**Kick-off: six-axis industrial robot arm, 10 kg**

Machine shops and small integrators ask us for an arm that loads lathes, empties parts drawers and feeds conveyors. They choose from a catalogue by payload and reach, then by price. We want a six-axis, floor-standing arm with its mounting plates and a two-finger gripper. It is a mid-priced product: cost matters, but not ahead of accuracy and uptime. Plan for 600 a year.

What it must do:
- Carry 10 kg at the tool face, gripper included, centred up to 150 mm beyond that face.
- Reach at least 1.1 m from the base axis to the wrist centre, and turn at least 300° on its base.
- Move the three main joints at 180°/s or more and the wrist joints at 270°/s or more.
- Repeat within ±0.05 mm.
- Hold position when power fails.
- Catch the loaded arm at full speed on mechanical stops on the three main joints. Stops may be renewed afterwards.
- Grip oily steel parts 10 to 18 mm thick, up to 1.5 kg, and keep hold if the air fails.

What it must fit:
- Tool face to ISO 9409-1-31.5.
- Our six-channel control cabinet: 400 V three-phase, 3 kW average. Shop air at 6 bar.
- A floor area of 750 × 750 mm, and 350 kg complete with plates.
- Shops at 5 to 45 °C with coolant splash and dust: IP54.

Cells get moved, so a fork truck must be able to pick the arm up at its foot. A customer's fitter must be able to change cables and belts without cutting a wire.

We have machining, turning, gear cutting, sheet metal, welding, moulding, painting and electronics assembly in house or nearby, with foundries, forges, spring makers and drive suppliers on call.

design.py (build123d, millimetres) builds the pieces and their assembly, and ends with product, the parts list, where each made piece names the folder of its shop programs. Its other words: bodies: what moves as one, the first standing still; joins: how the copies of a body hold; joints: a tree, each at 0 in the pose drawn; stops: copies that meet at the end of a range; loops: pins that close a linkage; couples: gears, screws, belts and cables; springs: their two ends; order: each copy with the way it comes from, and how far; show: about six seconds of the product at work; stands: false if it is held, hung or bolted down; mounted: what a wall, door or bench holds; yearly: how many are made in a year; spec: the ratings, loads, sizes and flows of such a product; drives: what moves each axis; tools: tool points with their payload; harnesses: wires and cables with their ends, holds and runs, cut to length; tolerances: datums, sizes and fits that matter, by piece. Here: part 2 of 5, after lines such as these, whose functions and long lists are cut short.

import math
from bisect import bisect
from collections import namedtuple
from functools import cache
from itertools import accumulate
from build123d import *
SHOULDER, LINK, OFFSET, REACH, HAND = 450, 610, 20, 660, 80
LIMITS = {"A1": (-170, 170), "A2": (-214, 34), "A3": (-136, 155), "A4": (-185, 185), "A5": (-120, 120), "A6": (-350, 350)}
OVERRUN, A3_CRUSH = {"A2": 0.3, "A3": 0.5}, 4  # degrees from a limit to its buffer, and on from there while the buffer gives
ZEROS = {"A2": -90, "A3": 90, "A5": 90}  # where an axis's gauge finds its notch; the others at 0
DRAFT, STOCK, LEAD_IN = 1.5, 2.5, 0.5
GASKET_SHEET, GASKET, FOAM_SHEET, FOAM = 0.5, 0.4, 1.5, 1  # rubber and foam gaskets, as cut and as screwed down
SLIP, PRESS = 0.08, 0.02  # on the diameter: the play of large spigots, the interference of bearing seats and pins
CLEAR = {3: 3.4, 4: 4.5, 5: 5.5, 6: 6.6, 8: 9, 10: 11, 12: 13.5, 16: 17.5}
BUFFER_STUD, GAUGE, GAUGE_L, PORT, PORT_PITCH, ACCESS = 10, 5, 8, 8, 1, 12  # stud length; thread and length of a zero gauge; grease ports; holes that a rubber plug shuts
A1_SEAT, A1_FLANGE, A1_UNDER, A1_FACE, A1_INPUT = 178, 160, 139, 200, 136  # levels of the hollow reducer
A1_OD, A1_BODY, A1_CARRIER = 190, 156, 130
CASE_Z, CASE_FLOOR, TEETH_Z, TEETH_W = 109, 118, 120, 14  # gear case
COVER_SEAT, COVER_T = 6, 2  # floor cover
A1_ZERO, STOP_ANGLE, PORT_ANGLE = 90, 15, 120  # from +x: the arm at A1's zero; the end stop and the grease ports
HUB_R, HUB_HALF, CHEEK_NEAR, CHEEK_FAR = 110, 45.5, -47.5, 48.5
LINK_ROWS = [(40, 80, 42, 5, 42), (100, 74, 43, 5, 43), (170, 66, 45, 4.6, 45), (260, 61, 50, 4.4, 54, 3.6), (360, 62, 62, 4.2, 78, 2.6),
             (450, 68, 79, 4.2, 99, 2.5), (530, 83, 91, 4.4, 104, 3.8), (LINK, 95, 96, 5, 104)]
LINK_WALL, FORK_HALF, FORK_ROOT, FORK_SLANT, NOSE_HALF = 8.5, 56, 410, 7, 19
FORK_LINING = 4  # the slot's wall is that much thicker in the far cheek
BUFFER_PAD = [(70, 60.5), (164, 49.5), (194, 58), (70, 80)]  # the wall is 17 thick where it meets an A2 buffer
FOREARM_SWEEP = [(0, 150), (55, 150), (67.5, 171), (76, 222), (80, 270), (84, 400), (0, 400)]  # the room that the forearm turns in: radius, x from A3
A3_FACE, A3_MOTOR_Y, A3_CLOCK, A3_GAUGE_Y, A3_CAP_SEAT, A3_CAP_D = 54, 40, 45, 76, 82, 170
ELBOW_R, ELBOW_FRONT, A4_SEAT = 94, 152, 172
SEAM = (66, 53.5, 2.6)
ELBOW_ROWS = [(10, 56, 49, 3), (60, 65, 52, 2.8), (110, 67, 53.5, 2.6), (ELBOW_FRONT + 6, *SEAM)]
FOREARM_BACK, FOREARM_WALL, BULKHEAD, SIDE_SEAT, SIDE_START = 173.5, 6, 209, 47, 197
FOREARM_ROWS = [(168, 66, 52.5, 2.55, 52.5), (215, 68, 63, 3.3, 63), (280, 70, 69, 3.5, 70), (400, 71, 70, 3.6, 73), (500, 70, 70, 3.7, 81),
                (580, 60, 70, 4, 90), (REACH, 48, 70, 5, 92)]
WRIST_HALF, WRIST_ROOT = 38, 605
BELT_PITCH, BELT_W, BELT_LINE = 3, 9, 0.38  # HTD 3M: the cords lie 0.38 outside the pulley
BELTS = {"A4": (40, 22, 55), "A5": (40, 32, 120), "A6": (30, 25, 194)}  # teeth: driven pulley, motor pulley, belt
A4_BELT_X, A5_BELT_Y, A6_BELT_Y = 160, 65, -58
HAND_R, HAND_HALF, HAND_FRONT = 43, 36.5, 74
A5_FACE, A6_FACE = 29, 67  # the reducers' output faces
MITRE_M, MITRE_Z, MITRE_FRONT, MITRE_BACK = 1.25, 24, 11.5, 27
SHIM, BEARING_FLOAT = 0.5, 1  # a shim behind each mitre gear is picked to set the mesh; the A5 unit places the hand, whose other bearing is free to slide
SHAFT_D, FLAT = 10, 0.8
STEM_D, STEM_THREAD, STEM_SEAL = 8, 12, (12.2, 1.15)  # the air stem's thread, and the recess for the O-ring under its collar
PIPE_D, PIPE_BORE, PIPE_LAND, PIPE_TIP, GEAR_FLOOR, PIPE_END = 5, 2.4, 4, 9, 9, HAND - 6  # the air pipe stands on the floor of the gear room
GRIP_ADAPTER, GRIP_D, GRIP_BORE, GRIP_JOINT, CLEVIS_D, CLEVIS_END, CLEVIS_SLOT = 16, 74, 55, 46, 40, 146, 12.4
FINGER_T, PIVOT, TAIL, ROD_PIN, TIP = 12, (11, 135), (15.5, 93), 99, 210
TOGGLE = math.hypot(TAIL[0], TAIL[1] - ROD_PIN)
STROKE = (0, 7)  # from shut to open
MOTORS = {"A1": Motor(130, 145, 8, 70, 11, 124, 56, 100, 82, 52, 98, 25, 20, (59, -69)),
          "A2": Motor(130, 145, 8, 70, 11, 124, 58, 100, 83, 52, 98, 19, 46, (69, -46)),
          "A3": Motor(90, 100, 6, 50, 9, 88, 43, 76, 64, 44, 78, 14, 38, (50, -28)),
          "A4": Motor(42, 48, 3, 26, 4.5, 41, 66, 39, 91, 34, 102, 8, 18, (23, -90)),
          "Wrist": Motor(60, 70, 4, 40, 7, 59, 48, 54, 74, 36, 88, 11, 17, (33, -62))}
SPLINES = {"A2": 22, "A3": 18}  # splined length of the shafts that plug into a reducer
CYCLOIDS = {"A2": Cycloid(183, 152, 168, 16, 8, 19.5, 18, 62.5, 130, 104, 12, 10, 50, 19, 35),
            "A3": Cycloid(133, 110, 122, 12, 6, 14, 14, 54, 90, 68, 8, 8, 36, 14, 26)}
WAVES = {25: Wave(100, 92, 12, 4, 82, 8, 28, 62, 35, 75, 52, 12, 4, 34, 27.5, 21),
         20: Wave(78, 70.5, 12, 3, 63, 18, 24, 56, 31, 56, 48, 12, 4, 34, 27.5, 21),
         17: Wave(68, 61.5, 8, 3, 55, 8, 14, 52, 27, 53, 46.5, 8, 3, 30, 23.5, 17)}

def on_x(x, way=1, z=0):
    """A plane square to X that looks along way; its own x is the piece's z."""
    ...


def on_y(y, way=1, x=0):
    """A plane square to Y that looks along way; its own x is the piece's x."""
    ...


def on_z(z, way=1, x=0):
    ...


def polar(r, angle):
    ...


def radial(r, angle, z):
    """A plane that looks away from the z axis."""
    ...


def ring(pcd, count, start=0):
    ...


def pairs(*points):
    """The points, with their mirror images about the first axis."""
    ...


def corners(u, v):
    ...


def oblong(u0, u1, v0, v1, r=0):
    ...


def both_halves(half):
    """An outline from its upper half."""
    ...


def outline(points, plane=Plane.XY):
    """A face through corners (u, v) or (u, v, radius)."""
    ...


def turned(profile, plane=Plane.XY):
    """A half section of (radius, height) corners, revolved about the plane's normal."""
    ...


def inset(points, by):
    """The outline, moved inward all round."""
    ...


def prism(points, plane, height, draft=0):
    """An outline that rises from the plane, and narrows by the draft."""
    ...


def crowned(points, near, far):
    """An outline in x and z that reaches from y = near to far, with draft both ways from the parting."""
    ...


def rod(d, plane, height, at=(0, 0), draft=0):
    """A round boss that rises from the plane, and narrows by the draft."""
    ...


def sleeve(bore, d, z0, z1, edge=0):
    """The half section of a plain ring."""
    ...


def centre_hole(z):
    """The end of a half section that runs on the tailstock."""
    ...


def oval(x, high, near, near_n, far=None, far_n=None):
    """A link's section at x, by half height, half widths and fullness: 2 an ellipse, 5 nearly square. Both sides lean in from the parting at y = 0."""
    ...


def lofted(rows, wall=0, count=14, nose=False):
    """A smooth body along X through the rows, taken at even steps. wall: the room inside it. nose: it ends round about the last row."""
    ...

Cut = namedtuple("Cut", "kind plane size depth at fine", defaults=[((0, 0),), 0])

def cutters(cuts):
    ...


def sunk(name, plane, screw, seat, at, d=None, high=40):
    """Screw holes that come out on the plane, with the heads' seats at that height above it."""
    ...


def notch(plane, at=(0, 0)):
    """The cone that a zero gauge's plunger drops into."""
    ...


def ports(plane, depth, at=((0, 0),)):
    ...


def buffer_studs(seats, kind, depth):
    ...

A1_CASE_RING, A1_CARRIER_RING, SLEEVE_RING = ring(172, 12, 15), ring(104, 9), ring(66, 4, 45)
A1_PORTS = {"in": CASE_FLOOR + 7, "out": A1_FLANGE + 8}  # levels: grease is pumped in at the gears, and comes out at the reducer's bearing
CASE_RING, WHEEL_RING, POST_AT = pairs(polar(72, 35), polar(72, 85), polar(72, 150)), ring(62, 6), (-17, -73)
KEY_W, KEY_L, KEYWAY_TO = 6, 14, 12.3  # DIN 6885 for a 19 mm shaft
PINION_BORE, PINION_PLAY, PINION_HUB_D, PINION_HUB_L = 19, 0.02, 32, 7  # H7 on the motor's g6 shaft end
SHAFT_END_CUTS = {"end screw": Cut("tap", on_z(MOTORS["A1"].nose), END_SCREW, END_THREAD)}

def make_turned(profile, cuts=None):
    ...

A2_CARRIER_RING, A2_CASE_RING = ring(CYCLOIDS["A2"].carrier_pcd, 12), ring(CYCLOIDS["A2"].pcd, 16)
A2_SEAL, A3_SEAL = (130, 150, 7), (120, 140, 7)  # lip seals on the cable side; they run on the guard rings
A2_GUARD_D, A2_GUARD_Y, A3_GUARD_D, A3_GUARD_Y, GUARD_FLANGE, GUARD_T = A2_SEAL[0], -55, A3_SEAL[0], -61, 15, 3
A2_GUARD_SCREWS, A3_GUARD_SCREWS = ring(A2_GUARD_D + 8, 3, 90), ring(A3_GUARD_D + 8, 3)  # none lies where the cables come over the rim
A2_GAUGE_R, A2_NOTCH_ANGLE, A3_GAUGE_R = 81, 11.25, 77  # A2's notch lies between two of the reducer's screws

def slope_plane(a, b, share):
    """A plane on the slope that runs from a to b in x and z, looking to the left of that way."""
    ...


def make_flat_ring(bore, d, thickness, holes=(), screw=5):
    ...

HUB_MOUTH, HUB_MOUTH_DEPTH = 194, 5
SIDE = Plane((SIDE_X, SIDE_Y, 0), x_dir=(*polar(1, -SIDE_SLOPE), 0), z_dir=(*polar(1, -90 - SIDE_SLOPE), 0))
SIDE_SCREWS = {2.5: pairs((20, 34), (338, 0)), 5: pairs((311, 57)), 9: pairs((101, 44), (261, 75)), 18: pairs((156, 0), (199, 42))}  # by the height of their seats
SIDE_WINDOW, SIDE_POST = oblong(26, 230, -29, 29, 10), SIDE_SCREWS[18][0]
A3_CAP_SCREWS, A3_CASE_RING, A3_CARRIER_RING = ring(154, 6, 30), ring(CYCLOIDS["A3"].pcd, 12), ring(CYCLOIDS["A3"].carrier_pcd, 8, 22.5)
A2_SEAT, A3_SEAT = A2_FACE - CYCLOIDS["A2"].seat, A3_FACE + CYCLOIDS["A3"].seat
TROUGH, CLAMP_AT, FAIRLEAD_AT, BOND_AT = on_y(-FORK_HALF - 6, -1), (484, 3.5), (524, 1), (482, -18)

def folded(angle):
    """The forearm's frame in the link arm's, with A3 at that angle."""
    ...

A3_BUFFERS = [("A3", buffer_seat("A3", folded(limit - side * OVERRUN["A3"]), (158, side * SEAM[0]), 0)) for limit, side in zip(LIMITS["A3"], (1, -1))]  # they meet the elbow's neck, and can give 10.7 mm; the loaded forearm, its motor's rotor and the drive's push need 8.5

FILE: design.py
# The upper buffer stands in a pocket of the fork's root, with room to bulge: diameter, depth, the wall round it, and its floor, which the nose covers
A3_POCKET, A3_POCKET_DEPTH, A3_POCKET_WALL, A3_POCKET_FLOOR = 46, 20, 7, A3_BUFFERS[0][1].offset(-1)
LINK_CUTS = {"A2 seat": Cut("back", on_y(A2_SEAT, -1), CYCLOIDS["A2"].od + 2, 4),
             "A2 bore": Cut("bore", on_y(A2_SEAT, -1), CYCLOIDS["A2"].body, 20),
             "A2 screws": Cut("tap through", on_y(HUB_HALF), 8, 21.5, A2_CASE_RING),
             **notch(on_y(HUB_HALF), polar(A2_GAUGE_R, A2_NOTCH_ANGLE)),
             "seal ring": Cut("bore", on_y(-HUB_HALF, -1), HUB_MOUTH, HUB_MOUTH_DEPTH),
             "guard seat": Cut("seat", on_y(A3_GUARD_Y, -1, LINK), A3_GUARD_D + GUARD_FLANGE + 1, 26),
             "guard screws": Cut("tap through", on_y(A3_GUARD_Y, -1, LINK), 3, 5.5, A3_GUARD_SCREWS),
             "guard bore": Cut("bore", on_y(A3_GUARD_Y, -1, LINK), A3_GUARD_D, 7),
             "cap seat": Cut("seat", on_y(A3_CAP_SEAT, 1, LINK), A3_CAP_D + 8, 26),
             "cap screws": Cut("tap", on_y(A3_CAP_SEAT, 1, LINK), 5, 10, A3_CAP_SCREWS),
             "A3 seat": Cut("seat", on_y(A3_SEAT, 1, LINK), CYCLOIDS["A3"].od + 3, 15),
             "A3 bore": Cut("bore", on_y(A3_SEAT, 1, LINK), CYCLOIDS["A3"].body, 14),
             "A3 screws": Cut("tap through", on_y(A3_SEAT, 1, LINK), 6, 12.5, A3_CASE_RING),
             "gauge way": Cut("seat", on_y(A3_GAUGE_Y, 1, LINK), GAUGE + 1, 7, [(A3_GAUGE_R, 0)]),
             "A3 gauge": Cut("tap through", on_y(A3_GAUGE_Y, 1, LINK), GAUGE, 20.5, [(A3_GAUGE_R, 0)]),
             **buffer_studs(A3_BUFFERS, "tap", BUFFER_STUD + 2),
             "cover seat": Cut("seat", SIDE, oblong(0, 375, -110, 110, 11), 30),
             "cover screws": Cut("tap through", SIDE, 5, 11, [p for group in SIDE_SCREWS.values() for p in group if 50 < p[0] < 180]),
             "end screws": Cut("tap", SIDE, 5, 8.5, [p for group in SIDE_SCREWS.values() for p in group if not 50 < p[0] < 180]),
             "clamp and earth screws": Cut("tap through", TROUGH, 5, 6, [CLAMP_AT, FAIRLEAD_AT, BOND_AT]),
             "gate": Cut("seat", on_y(HUB_HALF, -1), oblong(-135, -HUB_R - 0.1, -30, 30, 10.5), 2 * HUB_HALF)}  # a flat where the gate was


@cache
def link_body():
    return lofted(LINK_ROWS, count=40, nose=True)


@cache
def link_skin():
    with BuildPart() as link:
        add(link_body())
        add(turned([(0, -HUB_HALF), (HUB_R, -HUB_HALF, 1.5), (HUB_R + 1.2, 0), (HUB_R, HUB_HALF, 1.5), (0, HUB_HALF)], on_y(0)))
    return link.part


def link_slot(wall=0, lining=0):
    """The fork's slot; its root leans. lining: what the far cheek has on top of the wall."""
    half = FORK_HALF + wall
    section = outline([(FORK_ROOT - wall, -half, half - 1), (780, -half), (780, half + lining), (FORK_ROOT - wall, half + lining, half - 1)])
    way = Vector(math.tan(math.radians(FORK_SLANT)), 0, 1) * 140
    return Solid.extrude(Pos(-way) * section, way * 2)


def link_scoops(wall=0):
    """The hollows above and under the fork's root that the forearm folds into."""
    sweep = turned([(r + wall * (r > 0), x) for r, x in FOREARM_SWEEP], on_x(0))
    return [folded(limit - side * (OVERRUN["A3"] + A3_CRUSH)) * Rot(90 + 90 * side, 0, 0) * sweep for limit, side in zip(LIMITS["A3"], (1, -1))]


def buffer_nose():
    """It stands on the fork's root and carries both A3 buffers."""
    (_, upper), (_, lower) = A3_BUFFERS
    rim = [plane.from_local_coords((u, 0)) for plane, ends in ((upper, (-26, 19)), (lower, (-19, 36))) for u in ends]
    return crowned([(p.X, p.Z) for p in rim], -NOSE_HALF, NOSE_HALF)


@cache
def link_gap():
    with BuildPart() as gap:
        add([link_slot(), *link_scoops()])
        add(rod(A3_POCKET, A3_POCKET_FLOOR, A3_POCKET_DEPTH, draft=-3))
        add(buffer_nose(), mode=Mode.SUBTRACT)
    return gap.part


@cache
def link_room():
    with BuildPart() as room:
        add(lofted(LINK_ROWS[:-1], LINK_WALL, 18))
        add([link_slot(6, FORK_LINING), *link_scoops(7), prism(oblong(-12, 300, -120, 120), SIDE.offset(-9), 60), rod(A3_CAP_D + 28, on_y(0, 1, LINK), 120), rod(206, on_y(A2_SEAT - STOCK), 30)], mode=Mode.SUBTRACT)
        add([prism([(x, side * z) for x, z in BUFFER_PAD], on_y(50, -1), 100) for side in (1, -1)], mode=Mode.SUBTRACT)
        boss = A3_POCKET / 2 + A3_POCKET_WALL
        add(turned([(0, -A3_POCKET_WALL), (boss, -A3_POCKET_WALL, A3_POCKET_WALL), (boss, A3_POCKET_DEPTH), (0, A3_POCKET_DEPTH)], A3_POCKET_FLOOR), mode=Mode.SUBTRACT)
        add(turned([(0, -75), (93.5, -75), (94.5, -38), (102, -38, 3), (102, A2_SEAT - STOCK, 3), (73.5, A2_SEAT - STOCK), (72, 75), (0, 75)], on_y(0)))
        add(prism(oblong(85, 125, -27, 27, 10), on_y(-28, -1), 9.5, 15))  # room for the cable clamp
        add(prism(SIDE_WINDOW, SIDE.offset(-16), 46, 7) - link_slot(6) - rod(15, SIDE.offset(-20), 20 + STOCK, SIDE_POST))
        add(turned([(0, -110), (65, -110), (66.5, A3_GUARD_Y - 2), (57, A3_GUARD_Y - 2), (57, -50), (0, -50)], on_y(0, 1, LINK)))
        add(turned([(0, 50), (52, 50), (52, A3_SEAT + STOCK), (65, A3_SEAT + STOCK), (64, 110), (0, 110)], on_y(0, 1, LINK)))
    return room.part


def make_link_arm():
    with BuildPart() as link:
        add(link_skin())
        add(link_gap(), mode=Mode.SUBTRACT)
        add(link_room(), mode=Mode.SUBTRACT)
        add(cutters(LINK_CUTS), mode=Mode.SUBTRACT)
    return link.part


COVER_WALL, SIDE_SEAT_D = 4, 18  # the cast covers keep their wall behind every screw seat
LINK_COVER_CUTS = {name: cut for seat, at in SIDE_SCREWS.items() for name, cut in sunk(f"{seat} mm", SIDE.offset(GASKET), 5, seat, at, SIDE_SEAT_D, 12).items()}
LINK_COVER_ROOM = both_halves([(24, 28, 8), (205, 30, 10), (232, 66, 40), (290, 66, 45), (327, 28, 45)])
COVER_RELIEF = [(14, -53), (42, -49, 100), (75, -49.5, 100), (98, -53, 10), (112, -64), (14, -64)]  # its lower edge follows the hollow that the forearm folds into
GLIDE_LAND, GLIDE_T, GLIDE_PAD = SIDE.offset(14), 0.5, both_halves([(180, 26, 4), (213, 26, 6), (226, 46, 8), (268, 46, 14), (280, 22, 14)])  # the A3 loop slides on it
A3_CAP = [(A3_CAP_D / 2 + 3, 0), (87.5, 10, 20), (62, 34, 30), (0, 34), (0, 29.5), (57, 29.5, 4), (68.5, 9, 20), (69.5, 0)]
A3_CAP_CUTS = sunk("screw", Plane.XY, 5, 12, A3_CAP_SCREWS, 10, 22)


def link_cover_crown(stock=0):
    seat = SIDE.offset(GASKET - stock)
    return (link_body() & prism(oblong(0.6, 400, -120, 120), seat, 40, DRAFT)) - prism(COVER_RELIEF, seat, 40, -DRAFT)


def link_cover_room():
    mouth = SIDE.offset(GASKET - STOCK)
    with BuildPart() as room:
        add(lofted(LINK_ROWS[3:], COVER_WALL, 28, nose=True))
        add(prism(LINK_COVER_ROOM, mouth, 44, 3), mode=Mode.INTERSECT)
        split(bisect_by=GLIDE_LAND, keep=Keep.BOTTOM)
        add(rod(14, mouth, 26, SIDE_POST, -12), mode=Mode.SUBTRACT)
        add([rod(SIDE_SEAT_D + 2 * COVER_WALL, mouth, 44, at, -3) for group in SIDE_SCREWS.values() for at in group if at != SIDE_POST], mode=Mode.SUBTRACT)
    return room.part


@cache
def make_link_cover():
    with BuildPart() as cover:
        add(link_cover_crown())
        add(link_cover_room(), mode=Mode.SUBTRACT)
        add(cutters(LINK_COVER_CUTS), mode=Mode.SUBTRACT)
    return cover.part


def make_link_gasket():
    with BuildPart() as gasket:
        extrude(outline(both_halves([(1, 48.5, 3), (110, 60.5, 200), (268, 89, 75), (343.5, 47, 58)])) - outline(LINK_COVER_ROOM) - outline(COVER_RELIEF), GASKET_SHEET)
        add(prism(oblong(SIDE_POST[0] - 7, SIDE_POST[0] + 7, -35, 35), Plane.XY, GASKET_SHEET))
        with Locations(*(at for group in SIDE_SCREWS.values() for at in group)):
            Hole(CLEAR[5] / 2)
    return gasket.part


def make_glide_pad():
    with BuildPart() as pad:
        extrude(outline(GLIDE_PAD), GLIDE_T)
    return pad.part


def make_elbow_cap():
    return make_turned(A3_CAP, A3_CAP_CUTS)


def make_elbow_gasket():
    return make_flat_ring(139, A3_CAP_D + 2, GASKET_SHEET, A3_CAP_SCREWS)


TONGUE, TONGUE_T, TONGUE_SCREWS, TONGUE_CLAMP = [(-6, -14, 3), (58, -14, 3), (58, 22, 3), (30, 22, 3), (20, 14, 3), (-6, 14, 3)], 5, pairs((0, 8)), (50, 0)
TONGUE_CUTS = {"clamp": Cut("tap through", on_z(TONGUE_T), 5, TONGUE_T, [TONGUE_CLAMP])}
A2_TONGUE = Pos(53, 0)  # on the back of the A2 reducer
A3_TONGUE = Pos(29.5, 0)  # the plug bracket's screws, on the back of the A3 motor


def make_cable_tongue():
    with BuildPart() as tongue:
        extrude(outline(TONGUE), TONGUE_T)
        with Locations(*TONGUE_SCREWS):
            Hole(CLEAR[4] / 2)
        add(cutters(TONGUE_CUTS), mode=Mode.SUBTRACT)
    return tongue.part


# The arm's and the wrist's cable sets part in the elbow. The bracket's foot holds both, and its shelf steps over the A3 motor to the wall that their plugs snap into
BRACKET_T, BRACKET_R, BRACKET_SHELF, BRACKET_STEP, BRACKET_TOP, BRACKET_ENDS = 3, 3, 46, 23, 70, (-44, 38)
BRACKET_FOOT = [(23.5, -14, 3), (44, -14, 6), (56, -3, 6), (108, -3, 3), (108, 19, 3), (BRACKET_ENDS[1], 15, 10), (BRACKET_ENDS[1], BRACKET_TOP, 3), (BRACKET_ENDS[0], BRACKET_TOP, 3),
                (BRACKET_ENDS[0], 28, 3), (23.5, 28, 12)]
BRACKET_CLAMPS, PLUG_ROW, UNION_X, UNION_D = {"elbow": (79.5, 4), "wrist": (100, 12)}, 62, 29, 8
PARTINGS = {"A5 power": (14.5, "Micro-Fit 2x4", 13.3, 7.3), "A6 power": (-0.5, "Micro-Fit 2x3", 10.3, 7.3),
            "A5 resolver": (-16, "DF11 2x6", 14.4, 5.4), "A6 resolver": (-33.5, "DF11 2x6", 14.4, 5.4)}  # place, housing, window
BRACKET_CUTS = {"clamps": Cut("tap through", on_z(BRACKET_T), 5, BRACKET_T, list(BRACKET_CLAMPS.values())),
                "air union": Cut("tap through", on_z(BRACKET_T - BRACKET_STEP), UNION_D, BRACKET_T, [(UNION_X, PLUG_ROW)], 0.75)}


def make_plug_bracket():
    t, r, shelf, wall = BRACKET_T, BRACKET_R, BRACKET_SHELF, -BRACKET_STEP
    section = [(-20, 0), (shelf, 0, r), (shelf, wall, r + t), (80, wall), (80, wall + t), (shelf + t, wall + t, r), (shelf + t, t, r + t), (-20, t)]
    with BuildPart() as bracket:
        with BuildSketch():
            add(outline(BRACKET_FOOT))
            with Locations(A3_TONGUE), Locations(*TONGUE_SCREWS):
                Circle(CLEAR[4] / 2, mode=Mode.SUBTRACT)
            for x, _, *window in PARTINGS.values():
                with Locations((x, PLUG_ROW)):
                    Rectangle(*window, mode=Mode.SUBTRACT)
        extrude(amount=2 * BRACKET_STEP, both=True)
        add(prism(section, Plane.YZ.offset(-60), 180), mode=Mode.INTERSECT)
        add(cutters(BRACKET_CUTS), mode=Mode.SUBTRACT)
    return bracket.part


# ---------------------------------------------------------------- belts
def pitch_radius(teeth):
    return teeth * BELT_PITCH / (2 * math.pi)


def centres(axis):
    """The distance between a belt's pulleys."""
    big, small, teeth = BELTS[axis]
    free = (teeth - (big + small) / 2) * BELT_PITCH / 4
    return free + math.sqrt(free ** 2 - (pitch_radius(big) - pitch_radius(small)) ** 2 / 2)


A4_MOTOR_Z, A5_MOTOR_X, A6_MOTOR_X = -centres("A4"), REACH - centres("A5"), REACH - centres("A6")

# ---------------------------------------------------------------- elbow housing and forearm adapter
ADAPTER_SCREWS, ADAPTER_DOWELS = pairs((47, 32), (-47, 32), (57.5, 0)), pairs((14, 46))
ADAPTER_BOSS_R, ADAPTER_BOSS_L = 7.5, 23
DOWEL_D, DOWEL_L, DOWEL_NOSE = 6, 20, 9  # with the screws' friction they take an A3 buffer's thrust
A4_CASE_RING, A4_PLATE_SCREWS = [p for p in ring(WAVES[25].pcd, 12) if p[0] > -45], pairs((-9, 35))  # the belt passes where one screw would be
# The hatch in the neck's far side gives a key and two fingers room at the A4 belt, its tension screws and the motor plugs
HATCH_PLANE, HATCH, HATCH_WINDOW, HATCH_SCREWS = Plane((113, 48, OFFSET), x_dir=(1, 0, 0), z_dir=(0, 1, 0)), oblong(-26, 26, -28, 28, 6), oblong(-20, 20, -17, 17, 6), corners(15, 22.5)
ELBOW_CUTS = {"reducer face": Cut("face", on_y(A3_FACE), 2 * ELBOW_R + 10, 5),
              "motor screws": Cut("tap", on_y(A3_MOTOR_Y, -1), 6, 9.5, ring(MOTORS["A3"].pcd, 4)),
              "motor face": Cut("seat", on_y(A3_MOTOR_Y, -1), 118, 4),
              "motor pilot": Cut("bore", on_y(A3_MOTOR_Y, -1), MOTORS["A3"].pilot, 3.5),
              "bush bore": Cut("bore", on_y(A3_MOTOR_Y + 3.5, -1), CYCLOIDS["A3"].bush, 12),
              **sunk("reducer screw", on_y(A3_FACE, -1), 8, 5.5, A3_CARRIER_RING, high=9),
              "front": Cut("face", on_x(ELBOW_FRONT, 1, OFFSET), 150, 8),
              "adapter screws": Cut("tap", on_x(ELBOW_FRONT, 1, OFFSET), 6, 14, ADAPTER_SCREWS),
              "dowels": Cut("ream", on_x(ELBOW_FRONT, 1, OFFSET), DOWEL_D, DOWEL_NOSE + 0.5, ADAPTER_DOWELS),
              "seal seat": Cut("bore", on_y(-A3_FACE, -1), *A3_SEAL[1:]),
              **notch(on_y(A3_FACE), polar(A3_GAUGE_R, -ZEROS["A3"])),
              "hatch seat": Cut("seat", HATCH_PLANE, inset(HATCH, -0.5), 7),
              "hatch": Cut("seat", HATCH_PLANE.offset(-15), HATCH_WINDOW, 15),
              "hatch screws": Cut("tap through", HATCH_PLANE, 4, 8, HATCH_SCREWS)}


@cache
def elbow_skin():
    with BuildPart() as elbow:
        add(turned([(0, -A3_FACE), (ELBOW_R - 0.7, -A3_FACE), (ELBOW_R + 0.7, 0), (ELBOW_R - 0.7, A3_FACE + STOCK), (0, A3_FACE + STOCK)], on_y(0)))
        add(Pos(0, 0, OFFSET) * lofted(ELBOW_ROWS, count=8))
    return elbow.part


@cache
def elbow_room():
    boss = turned([(0, 0), (ADAPTER_BOSS_R, 0, 5), (ADAPTER_BOSS_R, 40), (0, 40)])
    with BuildPart() as room:
        add(Pos(0, 0, OFFSET) * lofted(ELBOW_ROWS, 5, 8))
        add([on_x(ELBOW_FRONT - ADAPTER_BOSS_L, 1, OFFSET).location * Pos(*at) * boss for at in ADAPTER_SCREWS + ADAPTER_DOWELS], mode=Mode.SUBTRACT)
        add(turned([(0, -48.5), (86, -48.5, 4), (86, 48.5, 4), (0, 48.5)], on_y(0)))
        add(rod(146, on_y(-44.5, -1), 6, draft=-37), mode=Mode.SUBTRACT)  # the lip seal's shoulder runs on across the neck
        add(turned([(0, -82), (63.5, -82), (64.5, -44), (0, -44)], on_y(0)))
        add(prism(inset(HATCH, -4), HATCH_PLANE.offset(-7), 16, -10), mode=Mode.SUBTRACT)
        add(rod(124, on_y(A3_MOTOR_Y - STOCK), 20, draft=-20), mode=Mode.SUBTRACT)
    return room.part


def make_elbow_housing():
    with BuildPart() as elbow:
        add(elbow_skin())
        add(elbow_room(), mode=Mode.SUBTRACT)
        add(cutters(ELBOW_CUTS), mode=Mode.SUBTRACT)
    return elbow.part


ELBOW_EARTH = (38, 10)
ADAPTER_CUTS = {"reducer bore": Cut("bore", on_x(A4_SEAT), WAVES[25].rear, 21),
                "reducer screws": Cut("tap", on_x(A4_SEAT), WAVES[25].screw, 11, A4_CASE_RING),
                **sunk("screw", on_x(ELBOW_FRONT), 6, 13.5, ADAPTER_SCREWS, high=7),
                "belt room": Cut("seat", on_x(A4_BELT_X + 7.5, -1), both_halves([(-53, 12, 12), (-5, 23, 7)]), 16),
                "plate screws": Cut("tap", on_x(ELBOW_FRONT, -1), 4, 9, A4_PLATE_SCREWS),
                "earth": Cut("tap", on_x(ELBOW_FRONT, -1), 5, 8, [ELBOW_EARTH]),
                "dowels": Cut("ream", on_x(ELBOW_FRONT, -1), DOWEL_D - PRESS, DOWEL_L - DOWEL_NOSE, ADAPTER_DOWELS)}


def make_forearm_adapter():
    with BuildPart() as adapter:
        extrude(Face(oval(ELBOW_FRONT, *SEAM)), A4_SEAT - ELBOW_FRONT, dir=(1, 0, 0))
        add(cutters(ADAPTER_CUTS), mode=Mode.SUBTRACT)
    return adapter.part


A4_PLATE, A4_PLATE_T = both_halves([(-21, 21, 5), (8, 21, 5), (19, 41, 4), (33, 41, 4), (33, 24, 3), (22, 13, 3), (17, 7, 3)]), 4  # the notch clears the driven pulley's screws
WRIST_PLATE, WRIST_PLATE_T, WRIST_PLATE_SCREWS = oblong(-53, 53, -31, 31, 5), 4, corners(45, 22)
A4_PLATE_CUTS = {"motor screws": Cut("tap through", on_z(A4_PLATE_T), 3, A4_PLATE_T, ring(MOTORS["A4"].pcd, 4, 45))}
WRIST_PLATE_CUTS = {"motor screws": Cut("tap through", on_z(WRIST_PLATE_T), 4, WRIST_PLATE_T, ring(MOTORS["Wrist"].pcd, 4, 45))}


def make_motor_plate(shape, thickness, motor, slots, cuts):
    """The slots let the motor slide, to tension its belt."""
    with BuildPart() as plate:
        with BuildSketch():
            add(outline(shape))
            Circle(motor.pilot / 2 + 0.15, mode=Mode.SUBTRACT)
            with Locations(*slots):
                SlotOverall(CLEAR[4] + 3, CLEAR[4], mode=Mode.SUBTRACT)
        extrude(amount=thickness)
        add(cutters(cuts), mode=Mode.SUBTRACT)
    return plate.part


def make_a4_motor_plate():
    return make_motor_plate(A4_PLATE, A4_PLATE_T, MOTORS["A4"], [(u - A4_MOTOR_Z, v) for u, v in A4_PLATE_SCREWS], A4_PLATE_CUTS)


def make_wrist_motor_plate():
    return make_motor_plate(WRIST_PLATE, WRIST_PLATE_T, MOTORS["Wrist"], WRIST_PLATE_SCREWS, WRIST_PLATE_CUTS)


A4_SLEEVE_END, A4_SLEEVE_SCREWS = ELBOW_FRONT - A4_PLATE_T - BULKHEAD, ring(31, 2)  # its flange is screwed to the forearm's bulkhead
A4_SLEEVE_T, CUP_R, CUP_L, CUP_T = 5, 34, 92, 2  # the cup lies on the sleeve's flange, and keeps the A4 loop off the casting
A4_SLEEVE = [(8.25, A4_SLEEVE_END + 1), (9, A4_SLEEVE_END), (9.75, A4_SLEEVE_END), (9.75, -9.5), (9.95, -9), (9.95, 0), (20, 0), (20, A4_SLEEVE_T), (9.75, A4_SLEEVE_T), (8.25, A4_SLEEVE_T - 3)]
A4_SLEEVE_CUTS = {"screws": Cut("hole", on_z(A4_SLEEVE_T), CLEAR[3], A4_SLEEVE_T + 1, A4_SLEEVE_SCREWS)}

CUP = [(11, 0), (CUP_R, 0), (CUP_R, CUP_L), (CUP_R - 0.8, CUP_L), (CUP_R - CUP_T, CUP_L - 2), (CUP_R - CUP_T, CUP_T, 1), (11, CUP_T)]
CUP_CUTS = {"screws": Cut("hole", on_z(0, -1), CLEAR[3], CUP_T + 1, A4_SLEEVE_SCREWS)}


def make_a4_cable_sleeve():
    return make_turned(A4_SLEEVE, A4_SLEEVE_CUTS)


def make_a4_cable_cup():
    return make_turned(CUP, CUP_CUTS)


def make_hatch_sheet(thickness, window=None):
    with BuildPart() as sheet:
        with BuildSketch():
            add(outline(HATCH))
            if window:
                add(outline(window), mode=Mode.SUBTRACT)
            with Locations(*HATCH_SCREWS):
                Circle(CLEAR[4] / 2, mode=Mode.SUBTRACT)
        extrude(amount=thickness)
    return sheet.part


def make_hatch_cover():
    return make_hatch_sheet(COVER_T)


def make_hatch_gasket():
    return make_hatch_sheet(GASKET_SHEET, HATCH_WINDOW)


# ---------------------------------------------------------------- forearm and its covers
A4_FACE, A4_OUTPUT_RING, OUTPUT_RING = A4_SEAT + WAVES[25].seat, ring(WAVES[25].output_pcd, 12, 15), ring(WAVES[20].output_pcd, 12, 15)
CARRIER_RING = ring(65, 6)  # one screw stands between the A6 belt's strands, the others outside them
A4_GAUGE_X, A5_GAUGE_R, A5_NOTCH_ANGLE = 186, 42, -24
KEY_WAY = on_x(WRIST_ROOT - 3)  # a hole in the fork's root, through which a long key reaches the screws on the bulkhead
FOREARM_SCREWS, FOREARM_POST, FOREARM_EARTH = pairs((218, 51), (268, 55), (474, 56), (515, 55)), (327, -14), (329, 22)
HOSE_CLAMP, HOSE_POST = (463, 19), (598, 0)  # the post holds the hose clear above the A5 belt
WRIST_GAP = both_halves([(WRIST_ROOT, 0, 20), (WRIST_ROOT - 52, 90), (740, 90)])
A5_BUFFERS = [slope_plane(WRIST_GAP[1], WRIST_GAP[0], 0.6), slope_plane(WRIST_GAP[0], WRIST_GAP[-1], 0.4)]
FOREARM_CUTS = {"near seat": Cut("seat", on_y(-SIDE_SEAT, -1), oblong(SIDE_START, 725, -85, 85, 11), 30),
                "far seat": Cut("seat", on_y(SIDE_SEAT), oblong(SIDE_START, 725, -85, 85, 11), 50),
                "near cover screws": Cut("tap through", on_y(-SIDE_SEAT, -1), 5, 9, FOREARM_SCREWS),
                "far cover screws": Cut("tap through", on_y(SIDE_SEAT), 5, 9, FOREARM_SCREWS),
                "A6 plate screws": Cut("tap through", on_y(-SIDE_SEAT, -1, A6_MOTOR_X), 4, 8, WRIST_PLATE_SCREWS),
                "A5 plate screws": Cut("tap through", on_y(SIDE_SEAT, 1, A5_MOTOR_X), 4, 8, WRIST_PLATE_SCREWS),
                "carrier bore": Cut("bore", on_y(-SIDE_SEAT, -1, REACH), 58, 10.5),
                "carrier screws": Cut("tap through", on_y(-SIDE_SEAT, -1, REACH), 3, 9.5, CARRIER_RING),
                "reducer bore": Cut("bore", on_y(SIDE_SEAT, 1, REACH), WAVES[20].front, 10.5),
                "reducer screws": Cut("tap through", on_y(SIDE_SEAT, 1, REACH), 3, 9.5, ring(WAVES[20].pcd, 12, 15)),
                "bulkhead": Cut("seat", on_y(31, -1), oblong(BULKHEAD, BULKHEAD + 24, -39.5, 39.5, 10.5), 79),
                "post seat": Cut("seat", on_y(40.5, -1), 20, 3, [FOREARM_POST, FOREARM_EARTH]),
                "post and earth": Cut("tap through", on_y(SIDE_SEAT), 5, 7, [(x, -z) for x, z in (FOREARM_POST, FOREARM_EARTH)]),
                "hose clamp": Cut("tap through", on_y(SIDE_SEAT), 5, 7, [HOSE_CLAMP]),
                "hose post": Cut("tap", on_y(SIDE_SEAT), 5, 8, [HOSE_POST]),
                "back": Cut("face", on_x(FOREARM_BACK, -1), 150, 8),
                "skirt": Cut("seat", on_x(A4_FACE - WAVES[25].flange + 1, -1), WAVES[25].od + 2, 20.5),
                "nose room": Cut("seat", on_x(A4_FACE - 1.5, -1), WAVES[25].front + 2, 6),
                "output pilot": Cut("bore", on_x(A4_FACE - 1.5, -1), WAVES[25].output, 1.5),
                "sleeve bore": Cut("bore", on_x(A4_FACE, -1), 20, 12),
                "output screws": Cut("hole", on_x(A4_FACE, -1), CLEAR[4], 10, A4_OUTPUT_RING),
                "sleeve screws": Cut("tap through", on_x(A4_FACE, -1), 3, BULKHEAD - A4_FACE, A4_SLEEVE_SCREWS),
                "A4 gauge": Cut("tap through", on_z(-67.5, -1, A4_GAUGE_X), GAUGE, 17),
                "A5 gauge": Cut("tap through", on_y(-SIDE_SEAT, -1, REACH), GAUGE, 9.5, [polar(A5_GAUGE_R, A5_NOTCH_ANGLE - ZEROS["A5"])]),
                "key way": Cut("hole", KEY_WAY, ACCESS, 11),
                **{f"buffer {k}": Cut("hole", plane.offset(0.5), 6, 10) for k, plane in enumerate(A5_BUFFERS, 1)}}


@cache
def forearm_skin():
    return lofted(FOREARM_ROWS, count=42, nose=True)


def forearm_gap():
    return crowned(WRIST_GAP, -WRIST_HALF, WRIST_HALF)


@cache
def forearm_room():
    bays = [oblong(x - 38, x + 35, -34, 34, 7) for x in (A6_MOTOR_X, A5_MOTOR_X)]
    with BuildPart() as room:
        add(lofted(FOREARM_ROWS, FOREARM_WALL, 20))
        add(prism(both_halves([(WRIST_ROOT - 8, 0, 15), (WRIST_ROOT - 60, 90), (BULKHEAD + 2, 90)]), on_y(40, -1), 80), mode=Mode.INTERSECT)
        add([prism(bay, on_y(-36, -1), 40, DRAFT) for bay in (*bays, oblong(BULKHEAD + 4, 352, -36, 36, 12))])
        add([prism(bay, on_y(36), 40, DRAFT) for bay in (*bays, oblong(235, 315, -36, 36, 12))])
    return room.part


def make_forearm():
    with BuildPart() as forearm:
        add(forearm_skin())
        add(forearm_gap(), mode=Mode.SUBTRACT)
        add(forearm_room(), mode=Mode.SUBTRACT)
        add(cutters(FOREARM_CUTS), mode=Mode.SUBTRACT)
    return forearm.part


BELT_COVER_ROOM = both_halves([(SIDE_START + 7, 41, 12), (270, 47, 40), (530, 46, 40), (620, 42.5, 40), (REACH + 41.5, 42, 41)])
HUB_BOSS = [(0, 66), (30.5, 66), (30, 73.5, 2), (24, 73.5, 1), (22, 71.5), (0, 71.5)]
NOTCHES = {name: (oblong(-8, 8, *sorted((-8 * edge, 22 * edge)), 7.9), [at for at in FOREARM_SCREWS if at[1] * edge > 0]) for name, edge in (("left notch", 1), ("right notch", -1))}


def belt_cover_cuts(side):
    plug = {"plug": Cut("hole", on_y(-71.5, -1, REACH), 12, 7)} if side < 0 else {}
    heads = belt_cover_seat(side).offset(3)
    notches = {name: Cut("seat", heads, shape, 26, at) for name, (shape, at) in NOTCHES.items()}
    return {**notches, "screw holes": Cut("hole", heads, CLEAR[5], 3.5, FOREARM_SCREWS), **plug}


def belt_cover_seat(side, stock=0):
    return on_y(side * (SIDE_SEAT + FOAM - stock), side)


def belt_cover_crown(side, stock=0):
    crown = forearm_skin() & prism(oblong(SIDE_START + 0.6, 740, -100, 100), belt_cover_seat(side, stock), 50, DRAFT)
    return crown + turned(HUB_BOSS, on_y(0, -1, REACH)) if side < 0 else crown


@cache
def belt_cover_room(side):
    mouth = belt_cover_seat(side, STOCK)
    with BuildPart() as room:
        add(lofted(FOREARM_ROWS, COVER_WALL, 44, nose=True))
        add(prism(BELT_COVER_ROOM, mouth, 50, 2), mode=Mode.INTERSECT)
        add([mouth.location * Pos(*at) * prism(inset(shape, -COVER_WALL), Plane.XY, 50, -2) for shape, places in NOTCHES.values() for at in places], mode=Mode.SUBTRACT)
        if side < 0:
            add(turned(HUB_BOSS, on_y(0, -1, REACH)), mode=Mode.SUBTRACT)
    return room.part


@cache
def make_belt_cover(side):
    with BuildPart() as cover:
        add(belt_cover_crown(side))
        add(belt_cover_room(side), mode=Mode.SUBTRACT)
        add(cutters(belt_cover_cuts(side)), mode=Mode.SUBTRACT)
    return cover.part


def make_a6_belt_cover():
    return make_belt_cover(-1)


def make_a5_belt_cover():
    return make_belt_cover(1)


def make_belt_cover_gasket(side):
    """Self-adhesive foam, which the cover's free end can squeeze; a washer in each hole stops the screw."""
    plane = belt_cover_seat(side)
    seat = max(make_belt_cover(side).faces().filter_by(plane), key=lambda face: face.area)
    with BuildPart() as gasket:
        extrude(plane.to_local_coords(seat), FOAM_SHEET, dir=(0, 0, 1))
        with Locations(*FOREARM_SCREWS):
            Hole(5)
    return gasket.part


def make_a6_cover_gasket():
    return make_belt_cover_gasket(-1)


def make_a5_cover_gasket():
    return make_belt_cover_gasket(1)


# ---------------------------------------------------------------- hand
A6_SEAT, A6_INPUT = A6_FACE - WAVES[17].seat, A6_FACE - WAVES[17].length
HAND_SCREWS, A6_CASE_RING, A6_OUTPUT_RING = [p for p in OUTPUT_RING if p[0] < 10], ring(WAVES[17].pcd, 8, 22.5), ring(WAVES[17].output_pcd, 8, 22.5)
HAND_SHAPE = [(0, -42), (HAND_R, -42, 36), (HAND_R, HAND_FRONT - 1.5), (HAND_R - 1.5, HAND_FRONT), (34.4, HAND_FRONT), (34.4, A6_SEAT), (26.5, A6_SEAT), (26, A6_SEAT - 0.5),
              (26, A6_INPUT + 1), (18, A6_INPUT + 1), (18, GEAR_FLOOR), (0, GEAR_FLOOR)]
A6_GAUGE_X, TOOL_R = 69.5, 33.8
HAND_CUTS = {"near flat": Cut("face", on_y(-HAND_HALF, -1), oblong(-45, 80, -30, 30), 7),
             "bearing seat": Cut("bore", on_y(-HAND_HALF, -1), 37, HAND_HALF - MITRE_BACK + BEARING_FLOAT),
             "gear way": Cut("seat", on_y(-GEAR_FLOOR, -1), 34.5, MITRE_BACK + 1 - GEAR_FLOOR),
             "screw seats": Cut("seat", on_y(-24, -1), 8, 13, HAND_SCREWS),
             "screw holes": Cut("hole", on_y(-24, -1), CLEAR[4], 24, HAND_SCREWS),
             **notch(on_y(-HAND_HALF, -1), polar(A5_GAUGE_R, A5_NOTCH_ANGLE)),
             "screw holes, far half": Cut("hole", on_y(A5_FACE), CLEAR[4], 31, HAND_SCREWS),
             "far flat": Cut("face", on_y(HAND_HALF), oblong(-45, 80, -30, 30), 7),
             "reducer room": Cut("seat", on_y(A5_FACE + 1.5), 66, 7),
             "output pilot": Cut("bore", on_y(A5_FACE + 1.5), WAVES[20].output, 1.5),
             "air way": Cut("hole", on_y(A5_FACE), 3, A5_FACE),
             "stem seal": Cut("seat", on_y(A5_FACE - STEM_SEAL[1]), *STEM_SEAL),
             "air stem": Cut("tap", on_y(A5_FACE - STEM_SEAL[1]), STEM_D, STEM_THREAD),
             "pipe seat": Cut("ream", on_x(GEAR_FLOOR), PIPE_LAND - PRESS, GEAR_FLOOR + 2.5),
             "A6 screws": Cut("tap", on_x(A6_SEAT), 3, 8, A6_CASE_RING),
             "A6 gauge": Cut("tap through", on_z(HAND_R, 1, A6_GAUGE_X), GAUGE, 9),
             **ports(on_z(HAND_R, 1, 20), 26)}


def make_tilting_housing():
    with BuildPart() as hand:
        add(turned(HAND_SHAPE, on_x(0)))
        add(cutters(HAND_CUTS), mode=Mode.SUBTRACT)
    return hand.part


# Along A5 from the wrist centre: a journal for the hand's 6805 bearing, and N7 seats for the 6800 and 6900 of the cross shaft; all three are sealed and have C3 play
CARRIER = [(9.8, 27), (12.1, 27), (12.5, 27.4), (12.5, 34), (14, 34), (14, 38), (28.5, 38), (28.99, 38.5), (28.99, SIDE_SEAT), (36, SIDE_SEAT), (36, 50.5), (35.5, 51),
           (11.4, 51), (10.99, 50.6), (10.99, 45), (8.5, 45), (8.5, 32), (9.49, 32), (9.49, 27.3)]
CARRIER_CUTS = {"screws": Cut("hole", on_z(51), CLEAR[3], 5, CARRIER_RING)}
CROSS_SHAFT = [*sleeve(0, SHAFT_D, MITRE_FRONT, 64, 0.5)[:-1], *centre_hole(64)]
FLAT_PLANE = on_x(SHAFT_D / 2 - FLAT)
GEAR_FLAT = {"gear flat": Cut("seat", FLAT_PLANE, oblong(4, MITRE_BACK - 1.5, -12, 12, 5.5), 1)}
CROSS_SHAFT_CUTS = {**GEAR_FLAT, "pulley flat": Cut("seat", FLAT_PLANE, oblong(51, 72, -12, 12, 5.5), 1)}
A6_SHAFT = [(3, MITRE_FRONT), (4.6, MITRE_FRONT), (5, MITRE_FRONT + 0.4), (5, MITRE_BACK), (7, MITRE_BACK), (7, A6_INPUT - 4), (15, A6_INPUT - 4), (15, A6_INPUT), (8.49, A6_INPUT),
            (8.49, A6_INPUT + 2.5), (8, A6_INPUT + 3), (3, A6_INPUT + 3)]
A6_SHAFT_CUTS = {**GEAR_FLAT, "screws": Cut("hole", on_z(A6_INPUT), CLEAR[3], 5, ring(WAVES[17].hub_pcd, 6))}
# ISO 9409-1-31.5: 20 H7 recess, 40 h8 spigot, seven M5 and a 5 H7 dowel hole; z from the flange's face
TOOL_RING, TOOL_BACK = ring(31.5, 8), A6_FACE - HAND
PIPE_GUIDE, PIPE_GROOVE = PIPE_LAND + 0.1, (6.5, -11, -9)  # the flange turns on the air pipe's tip, with an O-ring in this groove: diameter and levels
TOOL_FLANGE = [(PIPE_GUIDE / 2, TOOL_BACK - 1.5), (12.5, TOOL_BACK - 1.5), (12.99, TOOL_BACK - 1), (12.99, TOOL_BACK), (TOOL_R, TOOL_BACK), (TOOL_R, -6.5), (TOOL_R - 0.5, -6), (19.99, -6),
               (19.99, -0.5), (19.5, 0), (10.5, 0), (10, -0.5), (10, -4), (PIPE_GUIDE / 2, -4), (PIPE_GUIDE / 2, PIPE_GROOVE[2]), (PIPE_GROOVE[0] / 2, PIPE_GROOVE[2]),
               (PIPE_GROOVE[0] / 2, PIPE_GROOVE[1]), (PIPE_GUIDE / 2, PIPE_GROOVE[1])]
TOOL_FLANGE_CUTS = {"tool screws": Cut("tap through", on_z(0), 5, -TOOL_BACK, TOOL_RING[1:]), "dowel": Cut("ream", on_z(0), 5, 9, TOOL_RING[:1]),
                    **sunk("screw", on_z(TOOL_BACK), 3, 3.8, A6_OUTPUT_RING, 6, 4), **notch(radial(TOOL_R, 0, A6_GAUGE_X - HAND))}
AIR_PIPE = [(PIPE_BORE / 2, 2), (PIPE_LAND / 2 - 0.3, 2), (PIPE_LAND / 2 + 0.005, 2.6), (PIPE_LAND / 2 + 0.005, GEAR_FLOOR), (PIPE_D / 2, GEAR_FLOOR), (PIPE_D / 2, PIPE_END - PIPE_TIP),
            (PIPE_LAND / 2, PIPE_END - PIPE_TIP), (PIPE_LAND / 2, PIPE_END - 1), (PIPE_LAND / 2 - 0.4, PIPE_END), (PIPE_BORE / 2, PIPE_END)]
STEM_L, STEM_NECK, STEM_COLLAR = 41, 6.3, 15
AIR_STEM = [(1.25, -STEM_THREAD), (STEM_D / 2 - 0.8, -STEM_THREAD), (STEM_D / 2, 0.8 - STEM_THREAD), (STEM_D / 2, -2), (STEM_NECK / 2, -2), (STEM_NECK / 2, 0), (STEM_COLLAR / 2, 0), (STEM_COLLAR / 2, 3),
            (4.5, 3), (4.5, STEM_L), (2.5, STEM_L), (2.5, STEM_L - 6), (2.1, STEM_L - 6), (2.1, STEM_L - 8), (1.25, STEM_L - 8.3)]
AIR_STEM_CUTS = {"spanner flats": Cut("seat", on_z(STEM_L - 5), oblong(-5.5, 5.5, -14, 14, 5.2), 6, [(9.5, 0), (-9.5, 0)])}


def make_bearing_carrier():
    return make_turned(CARRIER, CARRIER_CUTS)


def make_cross_shaft():
    return make_turned(CROSS_SHAFT, CROSS_SHAFT_CUTS)


def make_a6_input_shaft():
    return make_turned(A6_SHAFT, A6_SHAFT_CUTS)


def make_tool_flange():
    return make_turned(TOOL_FLANGE, TOOL_FLANGE_CUTS)


def make_air_stem():
    return make_turned(AIR_STEM, AIR_STEM_CUTS)


def make_air_pipe():
    return make_turned(AIR_PIPE)


# ---------------------------------------------------------------- gripper: a spring shuts the fingers through two pairs of toggle links, and air opens them
# It takes parts of 7 to 20 mm. Each jaw presses 500 N on the thinnest and 300 N on the thickest, with or without air: by friction alone that carries 3 kg of oiled steel at 2 g.
TIE_RING, GRIP_SCREWS = ring(65, 4), TOOL_RING[1::2]
TOOL_PIN_NOSE = 8.5  # the pin is shut in between the tool flange and the cylinder
PISTON_FOOT, PISTON_TOP = 21, 29
SPRING = {"wire": 5.5, "outer": 39.5, "active_coils": 3.5, "free_length": 52, "fitted_length": 42}  # 68 N/mm
SPRING_SEAT, SPRING_ROOM, OPEN_STOP, PISTON_GROOVE = PISTON_TOP + SPRING["fitted_length"], SPRING["outer"] + 2, PISTON_TOP + STROKE[1], (GRIP_BORE - 5, PISTON_FOOT + 2, PISTON_TOP - 2)
GRIP_PLATE = [(6.02, -3.8), (9.5, -3.8), (9.99, -3.3), (9.99, 0), (39, 0), (40, 1), (40, GRIP_ADAPTER - 2), (38, GRIP_ADAPTER), (6.5, GRIP_ADAPTER), (6.02, GRIP_ADAPTER - 0.5)]
GRIP_PLATE_CUTS = {**sunk("screw", Plane.XY, 5, 9, GRIP_SCREWS, high=8), "tie screws": Cut("tap through", on_z(GRIP_ADAPTER), 4, GRIP_ADAPTER, TIE_RING),
                   "dowel": Cut("ream", on_z(GRIP_ADAPTER), 5, 17, TOOL_RING[:1])}
CYLINDER = [(4.5, -3.8), (5.5, -3.8), (6, -3.3), (6, GRIP_ADAPTER), (GRIP_D / 2, GRIP_ADAPTER), (GRIP_D / 2, GRIP_JOINT - 0.5), (GRIP_D / 2 - 0.5, GRIP_JOINT), (GRIP_BORE / 2 + 0.6, GRIP_JOINT),
            (GRIP_BORE / 2, GRIP_JOINT - 1.5), (GRIP_BORE / 2, PISTON_FOOT), (GRIP_BORE / 2 - 2.5, PISTON_FOOT), (GRIP_BORE / 2 - 2.5, PISTON_FOOT - 1), (2, PISTON_FOOT - 1), (2, -2.5), (4.5, -2.5)]  # the floor's recess lets air under the piston
CYLINDER_CUTS = {"tie screws": Cut("hole", on_z(GRIP_JOINT), CLEAR[4], 31, TIE_RING)}
PISTON = [(0, PISTON_FOOT), (GRIP_BORE / 2 - 0.55, PISTON_FOOT), (GRIP_BORE / 2 - 0.05, PISTON_FOOT + 0.5), (GRIP_BORE / 2 - 0.05, PISTON_GROOVE[1]), (PISTON_GROOVE[0] / 2, PISTON_GROOVE[1]),
          (PISTON_GROOVE[0] / 2, PISTON_GROOVE[2]), (GRIP_BORE / 2 - 0.05, PISTON_GROOVE[2]), (GRIP_BORE / 2 - 0.05, PISTON_TOP), (4.97, PISTON_TOP), (4.97, ROD_PIN + 4.5), (4, ROD_PIN + 5.5),
          *centre_hole(ROD_PIN + 5.5)]
TONGUE_HALF = 2.9
PISTON_CUTS = {"front flat": Cut("seat", on_y(-TONGUE_HALF, -1), oblong(-12, 12, ROD_PIN - 14, ROD_PIN + 12, 5.5), 2.5),
               "pin": Cut("ream", on_y(-TONGUE_HALF, -1), 4 - PRESS, 8, [(0, ROD_PIN)]),
               "back flat": Cut("seat", on_y(TONGUE_HALF), oblong(-12, 12, -ROD_PIN - 12, 14 - ROD_PIN, 5.5), 2.5)}
CLEVIS_ROOT, CLEVIS_FLAT = 83, 13
CLEVIS = [(SPRING_ROOM / 2, OPEN_STOP), (GRIP_BORE / 2 - 0.5, OPEN_STOP), (GRIP_BORE / 2 - 0.02, OPEN_STOP + 0.5), (GRIP_BORE / 2 - 0.02, GRIP_JOINT), (GRIP_D / 2 - 0.5, GRIP_JOINT),
          (GRIP_D / 2, GRIP_JOINT + 0.5), (GRIP_D / 2, 58), (27, 68), (27, 80), (CLEVIS_D / 2, 84), (CLEVIS_D / 2, CLEVIS_END - 3), (CLEVIS_D / 2 - 3, CLEVIS_END), (0, CLEVIS_END),
          (0, CLEVIS_ROOT + 4), (5, CLEVIS_ROOT + 4), (5, SPRING_SEAT), (SPRING_ROOM / 2, SPRING_SEAT)]
CLEVIS_CUTS = {"tie screw seats": Cut("seat", on_z(GRIP_JOINT + 12), 8, 27, TIE_RING),
               "tie screw holes": Cut("hole", on_z(GRIP_JOINT, -1), CLEAR[4], 12.5, TIE_RING),
               **{name: Cut("seat", on_x(-0.5 * way, way), oblong(CLEVIS_ROOT, CLEVIS_END + 12, -CLEVIS_SLOT / 2, CLEVIS_SLOT / 2, 5.2), 25) for name, way in (("slot", 1), ("slot, far half", -1))},
               "front flat": Cut("seat", on_y(-CLEVIS_FLAT, -1), oblong(-28, 28, 120, 156, 6.5), 8),
               "pivots": Cut("ream", on_y(-CLEVIS_FLAT, -1), 5 - PRESS, 27, [(PIVOT[0], PIVOT[1]), (-PIVOT[0], PIVOT[1])]),
               "pin access": Cut("hole", on_y(-CLEVIS_D / 2, -1), 4.5, CLEVIS_D + 1, [(0, ROD_PIN)]),
               "back flat": Cut("seat", on_y(CLEVIS_FLAT), oblong(-28, 28, -156, -120, 6.5), 8),
               "vent": Cut("hole", Plane((*polar(GRIP_D / 2, 45), 53), z_dir=(1, 1, 0)), 3, 18)}
JAW = [(2.5, TIP, 0.5), (2.7, TIP - 4), (5, TIP - 9), (3.3, TIP - 14), (3.5, TIP - 18, 1)]  # two lands, parallel at half the opening, and a vee for round bars
FINGER = [(11, 88.5, 4), (20, 88.5, 4), (18, 135, 20), (19, 166, 10), (10, TIP, 2), *JAW, (8, 180, 4), (8, 160, 6), (4, 137, 8), (10, 114, 20)]
FINGER_CUTS = {"front step": Cut("seat", on_z(FINGER_T / 2 + TONGUE_HALF), oblong(0, 30, 79, 108, 5.5), 4),
               "back step": Cut("seat", on_z(FINGER_T / 2 - TONGUE_HALF, -1), oblong(0, 30, -108, -79, 5.5), 4),
               "pivot": Cut("ream", on_z(FINGER_T), 5.03, 13, [PIVOT]), "tail": Cut("ream", on_z(FINGER_T / 2 + TONGUE_HALF), 4 - PRESS, 10, [TAIL])}
TOGGLE_T, TOGGLE_Y = 1.5, (3.7, 5.25)  # a link on each side of each finger, so that nothing twists the piston; one pair lies outside the other
TOGGLE_CUTS = {"eyes": Cut("ream", on_z(TOGGLE_T), 4.03, 4, [(0, 0), (TOGGLE, 0)])}


def make_gripper_adapter():
    return make_turned(GRIP_PLATE, GRIP_PLATE_CUTS)


def make_gripper_cylinder():
    return make_turned(CYLINDER, CYLINDER_CUTS)


def make_gripper_piston():
    return make_turned(PISTON, PISTON_CUTS)


def make_return_spring():
    return make_turned(sleeve(SPRING["outer"] - 2 * SPRING["wire"], SPRING["outer"], 0, SPRING["fitted_length"]))


def make_gripper_clevis():
    return make_turned(CLEVIS, CLEVIS_CUTS)


def make_gripper_finger():
    with BuildPart() as finger:
        extrude(outline(FINGER), FINGER_T)
        add(cutters(FINGER_CUTS), mode=Mode.SUBTRACT)
    return finger.part


def make_toggle_link():
    with BuildPart() as link:
        with BuildSketch():
            with Locations((TOGGLE / 2, 0)):
                SlotCenterToCenter(TOGGLE, 9)
        extrude(amount=TOGGLE_T)
        add(cutters(TOGGLE_CUTS), mode=Mode.SUBTRACT)
    return link.part


# ---------------------------------------------------------------- bought servomotors: flange on z = 0, shaft up, sockets toward +x
def motor_socket(kind, side):
    """Mouth and way out of the power socket (side 1) or the resolver socket (side -1)."""
    x, z = MOTORS[kind].socket
    return Plane((x, side * {"A1": 9, "A2": 9, "A4": 6.5}.get(kind, 7.5), z), x_dir=(0, 1, 0), z_dir=(0, 0, 1) if kind == "A2" else (1, 0, 0))


def motor_cuts(kind):
    m = MOTORS[kind]
    cuts = {"flange": Cut("hole", on_z(0), CLEAR[m.screw], m.flange + 1, ring(m.pcd, 4, 45))}
    if kind == "A3":
        cuts["tongue"] = Cut("tap through", Plane(on_z(-m.brake_end, -1).location * Rot(0, 0, -A3_CLOCK) * A3_TONGUE), 4, 7, TONGUE_SCREWS)
    return cuts


def make_motor_housing(kind):
    m = MOTORS[kind]
    half, seat, wide, high = m.square / 2, m.cap / 2 - 4, 7.5 if kind == "A4" else 8.5, 9 if kind == "A2" else 6
    with BuildPart() as housing:
        extrude(outline(oblong(-half, half, -half, half)), -m.flange)
        Cylinder(m.pcd / 2 + m.screw + 1, 3 * m.flange, mode=Mode.INTERSECT)
        add(turned([(0, 3), (m.pilot / 2 - 0.5, 3), (m.pilot / 2, 2.5), (m.pilot / 2, -1), (m.body / 2, -1), (m.body / 2, -m.body_end), (m.brake / 2, -m.body_end),
                    (m.brake / 2, -m.brake_end), (m.cap / 2, -m.brake_end), (m.cap / 2, -m.length, 3), (0, -m.length)]))
        for side in (1, -1):
            add(prism(oblong(-wide, wide, -high, high), motor_socket(kind, side), -11))
        add(turned([(0, 3), (m.shaft / 2 + 0.3, 3), (m.shaft / 2 + 0.3, -1), (seat, -1), (seat, -m.flange), (m.body / 2 - 3, -m.flange), (m.body / 2 - 3, 3 - m.body_end),
                    (m.brake / 2 - 3, 3 - m.body_end), (m.brake / 2 - 3, 7 - m.brake_end), (seat, 7 - m.brake_end), (seat, 2 - m.length), (0, 2 - m.length)]), mode=Mode.SUBTRACT)
        add(cutters(motor_cuts(kind)), mode=Mode.SUBTRACT)
    return housing.part


def make_motor_stator(kind):
    m = MOTORS[kind]
    return make_turned(sleeve(0.62 * m.body, m.body - 6, 3 - m.body_end, -m.flange - 1, 2))


def make_motor_brake(kind):
    m = MOTORS[kind]
    return make_turned(sleeve(m.shaft + 0.4, m.brake - 6, 7 - m.brake_end, 2 - m.body_end))


def make_motor_resolver(kind):
    m = MOTORS[kind]
    return make_turned(sleeve(m.shaft + 0.6, m.cap - 8, 2 - m.length, -m.brake_end))


def make_motor_bearing(kind):
    m = MOTORS[kind]
    return make_turned(sleeve(m.shaft + 0.06, m.cap - 8, -min(m.flange - 1, 6), 0, 0.3))


def splines(d, z0, z1):
    """The six ridges of a hub, which are the grooves of its shaft."""
    return [Rot(0, 0, 60 * k) * prism(oblong(d / 2 - 1.5, d / 2 + 1, -d / 8, d / 8), on_z(z0), z1 - z0) for k in range(6)]


def make_motor_rotor(kind):
    m = MOTORS[kind]
    r = m.shaft / 2
    with BuildPart() as rotor:
        add(turned([(0, m.nose), (r - 0.5, m.nose), (r, m.nose - 0.5), (r, -m.flange - 3), (0.31 * m.body - 0.6, -m.flange - 3), (0.31 * m.body - 0.6, 5 - m.body_end),
                    (r, 5 - m.body_end), (r, 3 - m.length), (0, 3 - m.length)]))
        if kind in SPLINES:
            add(splines(m.shaft, m.nose - SPLINES[kind], m.nose), mode=Mode.SUBTRACT)
        elif kind == "A1":
            end, shoulder = (PINION_BORE - PINION_PLAY) / 2, TEETH_Z - PINION_HUB_L - CASE_Z
            add(turned([(end, shoulder), (r + 1, shoulder), (r + 1, m.nose), (end - LEAD_IN, m.nose), (end, m.nose - LEAD_IN)]), mode=Mode.SUBTRACT)
            add(prism(oblong(0, PINION_BORE / 2 + 2.4, -KEY_W / 2, KEY_W / 2), on_z(m.nose - 1, -1), KEY_L))  # the key that comes in the shaft
            add(cutters(SHAFT_END_CUTS), mode=Mode.SUBTRACT)
        else:
            add(prism(oblong(r - FLAT, r + 1, -r, r), on_z(m.nose, -1), m.nose - 1), mode=Mode.SUBTRACT)
    return rotor.part


# ---------------------------------------------------------------- bought reducers, with their output bearings and seals
CORD, GROOVE = 2, 1.6  # O-rings on the large reducers


def groove(r, z):
    return [(r, z + 1.4), (r - GROOVE, z + 1.4), (r - GROOVE, z - 1.4), (r, z - 1.4)]


A1_CASE_CUTS = {"flange": Cut("hole", on_z(A1_SEAT), CLEAR[8], 19, A1_CASE_RING), "gear case": Cut("tap through", on_z(A1_UNDER, -1), 6, 15, CASE_RING),
                **ports(radial(A1_OD / 2, PORT_ANGLE, A1_PORTS["out"]), 30)}
A1_CARRIER_CUTS = {**sunk("screw", on_z(A1_FACE, -1), 10, 45, A1_CARRIER_RING, high=17), "sleeve": Cut("tap", on_z(A1_FACE), 4, 10, SLEEVE_RING)}
A1_INPUT_CUTS = {"gear": Cut("tap through", on_z(A1_INPUT, -1), 5, 10, WHEEL_RING)}
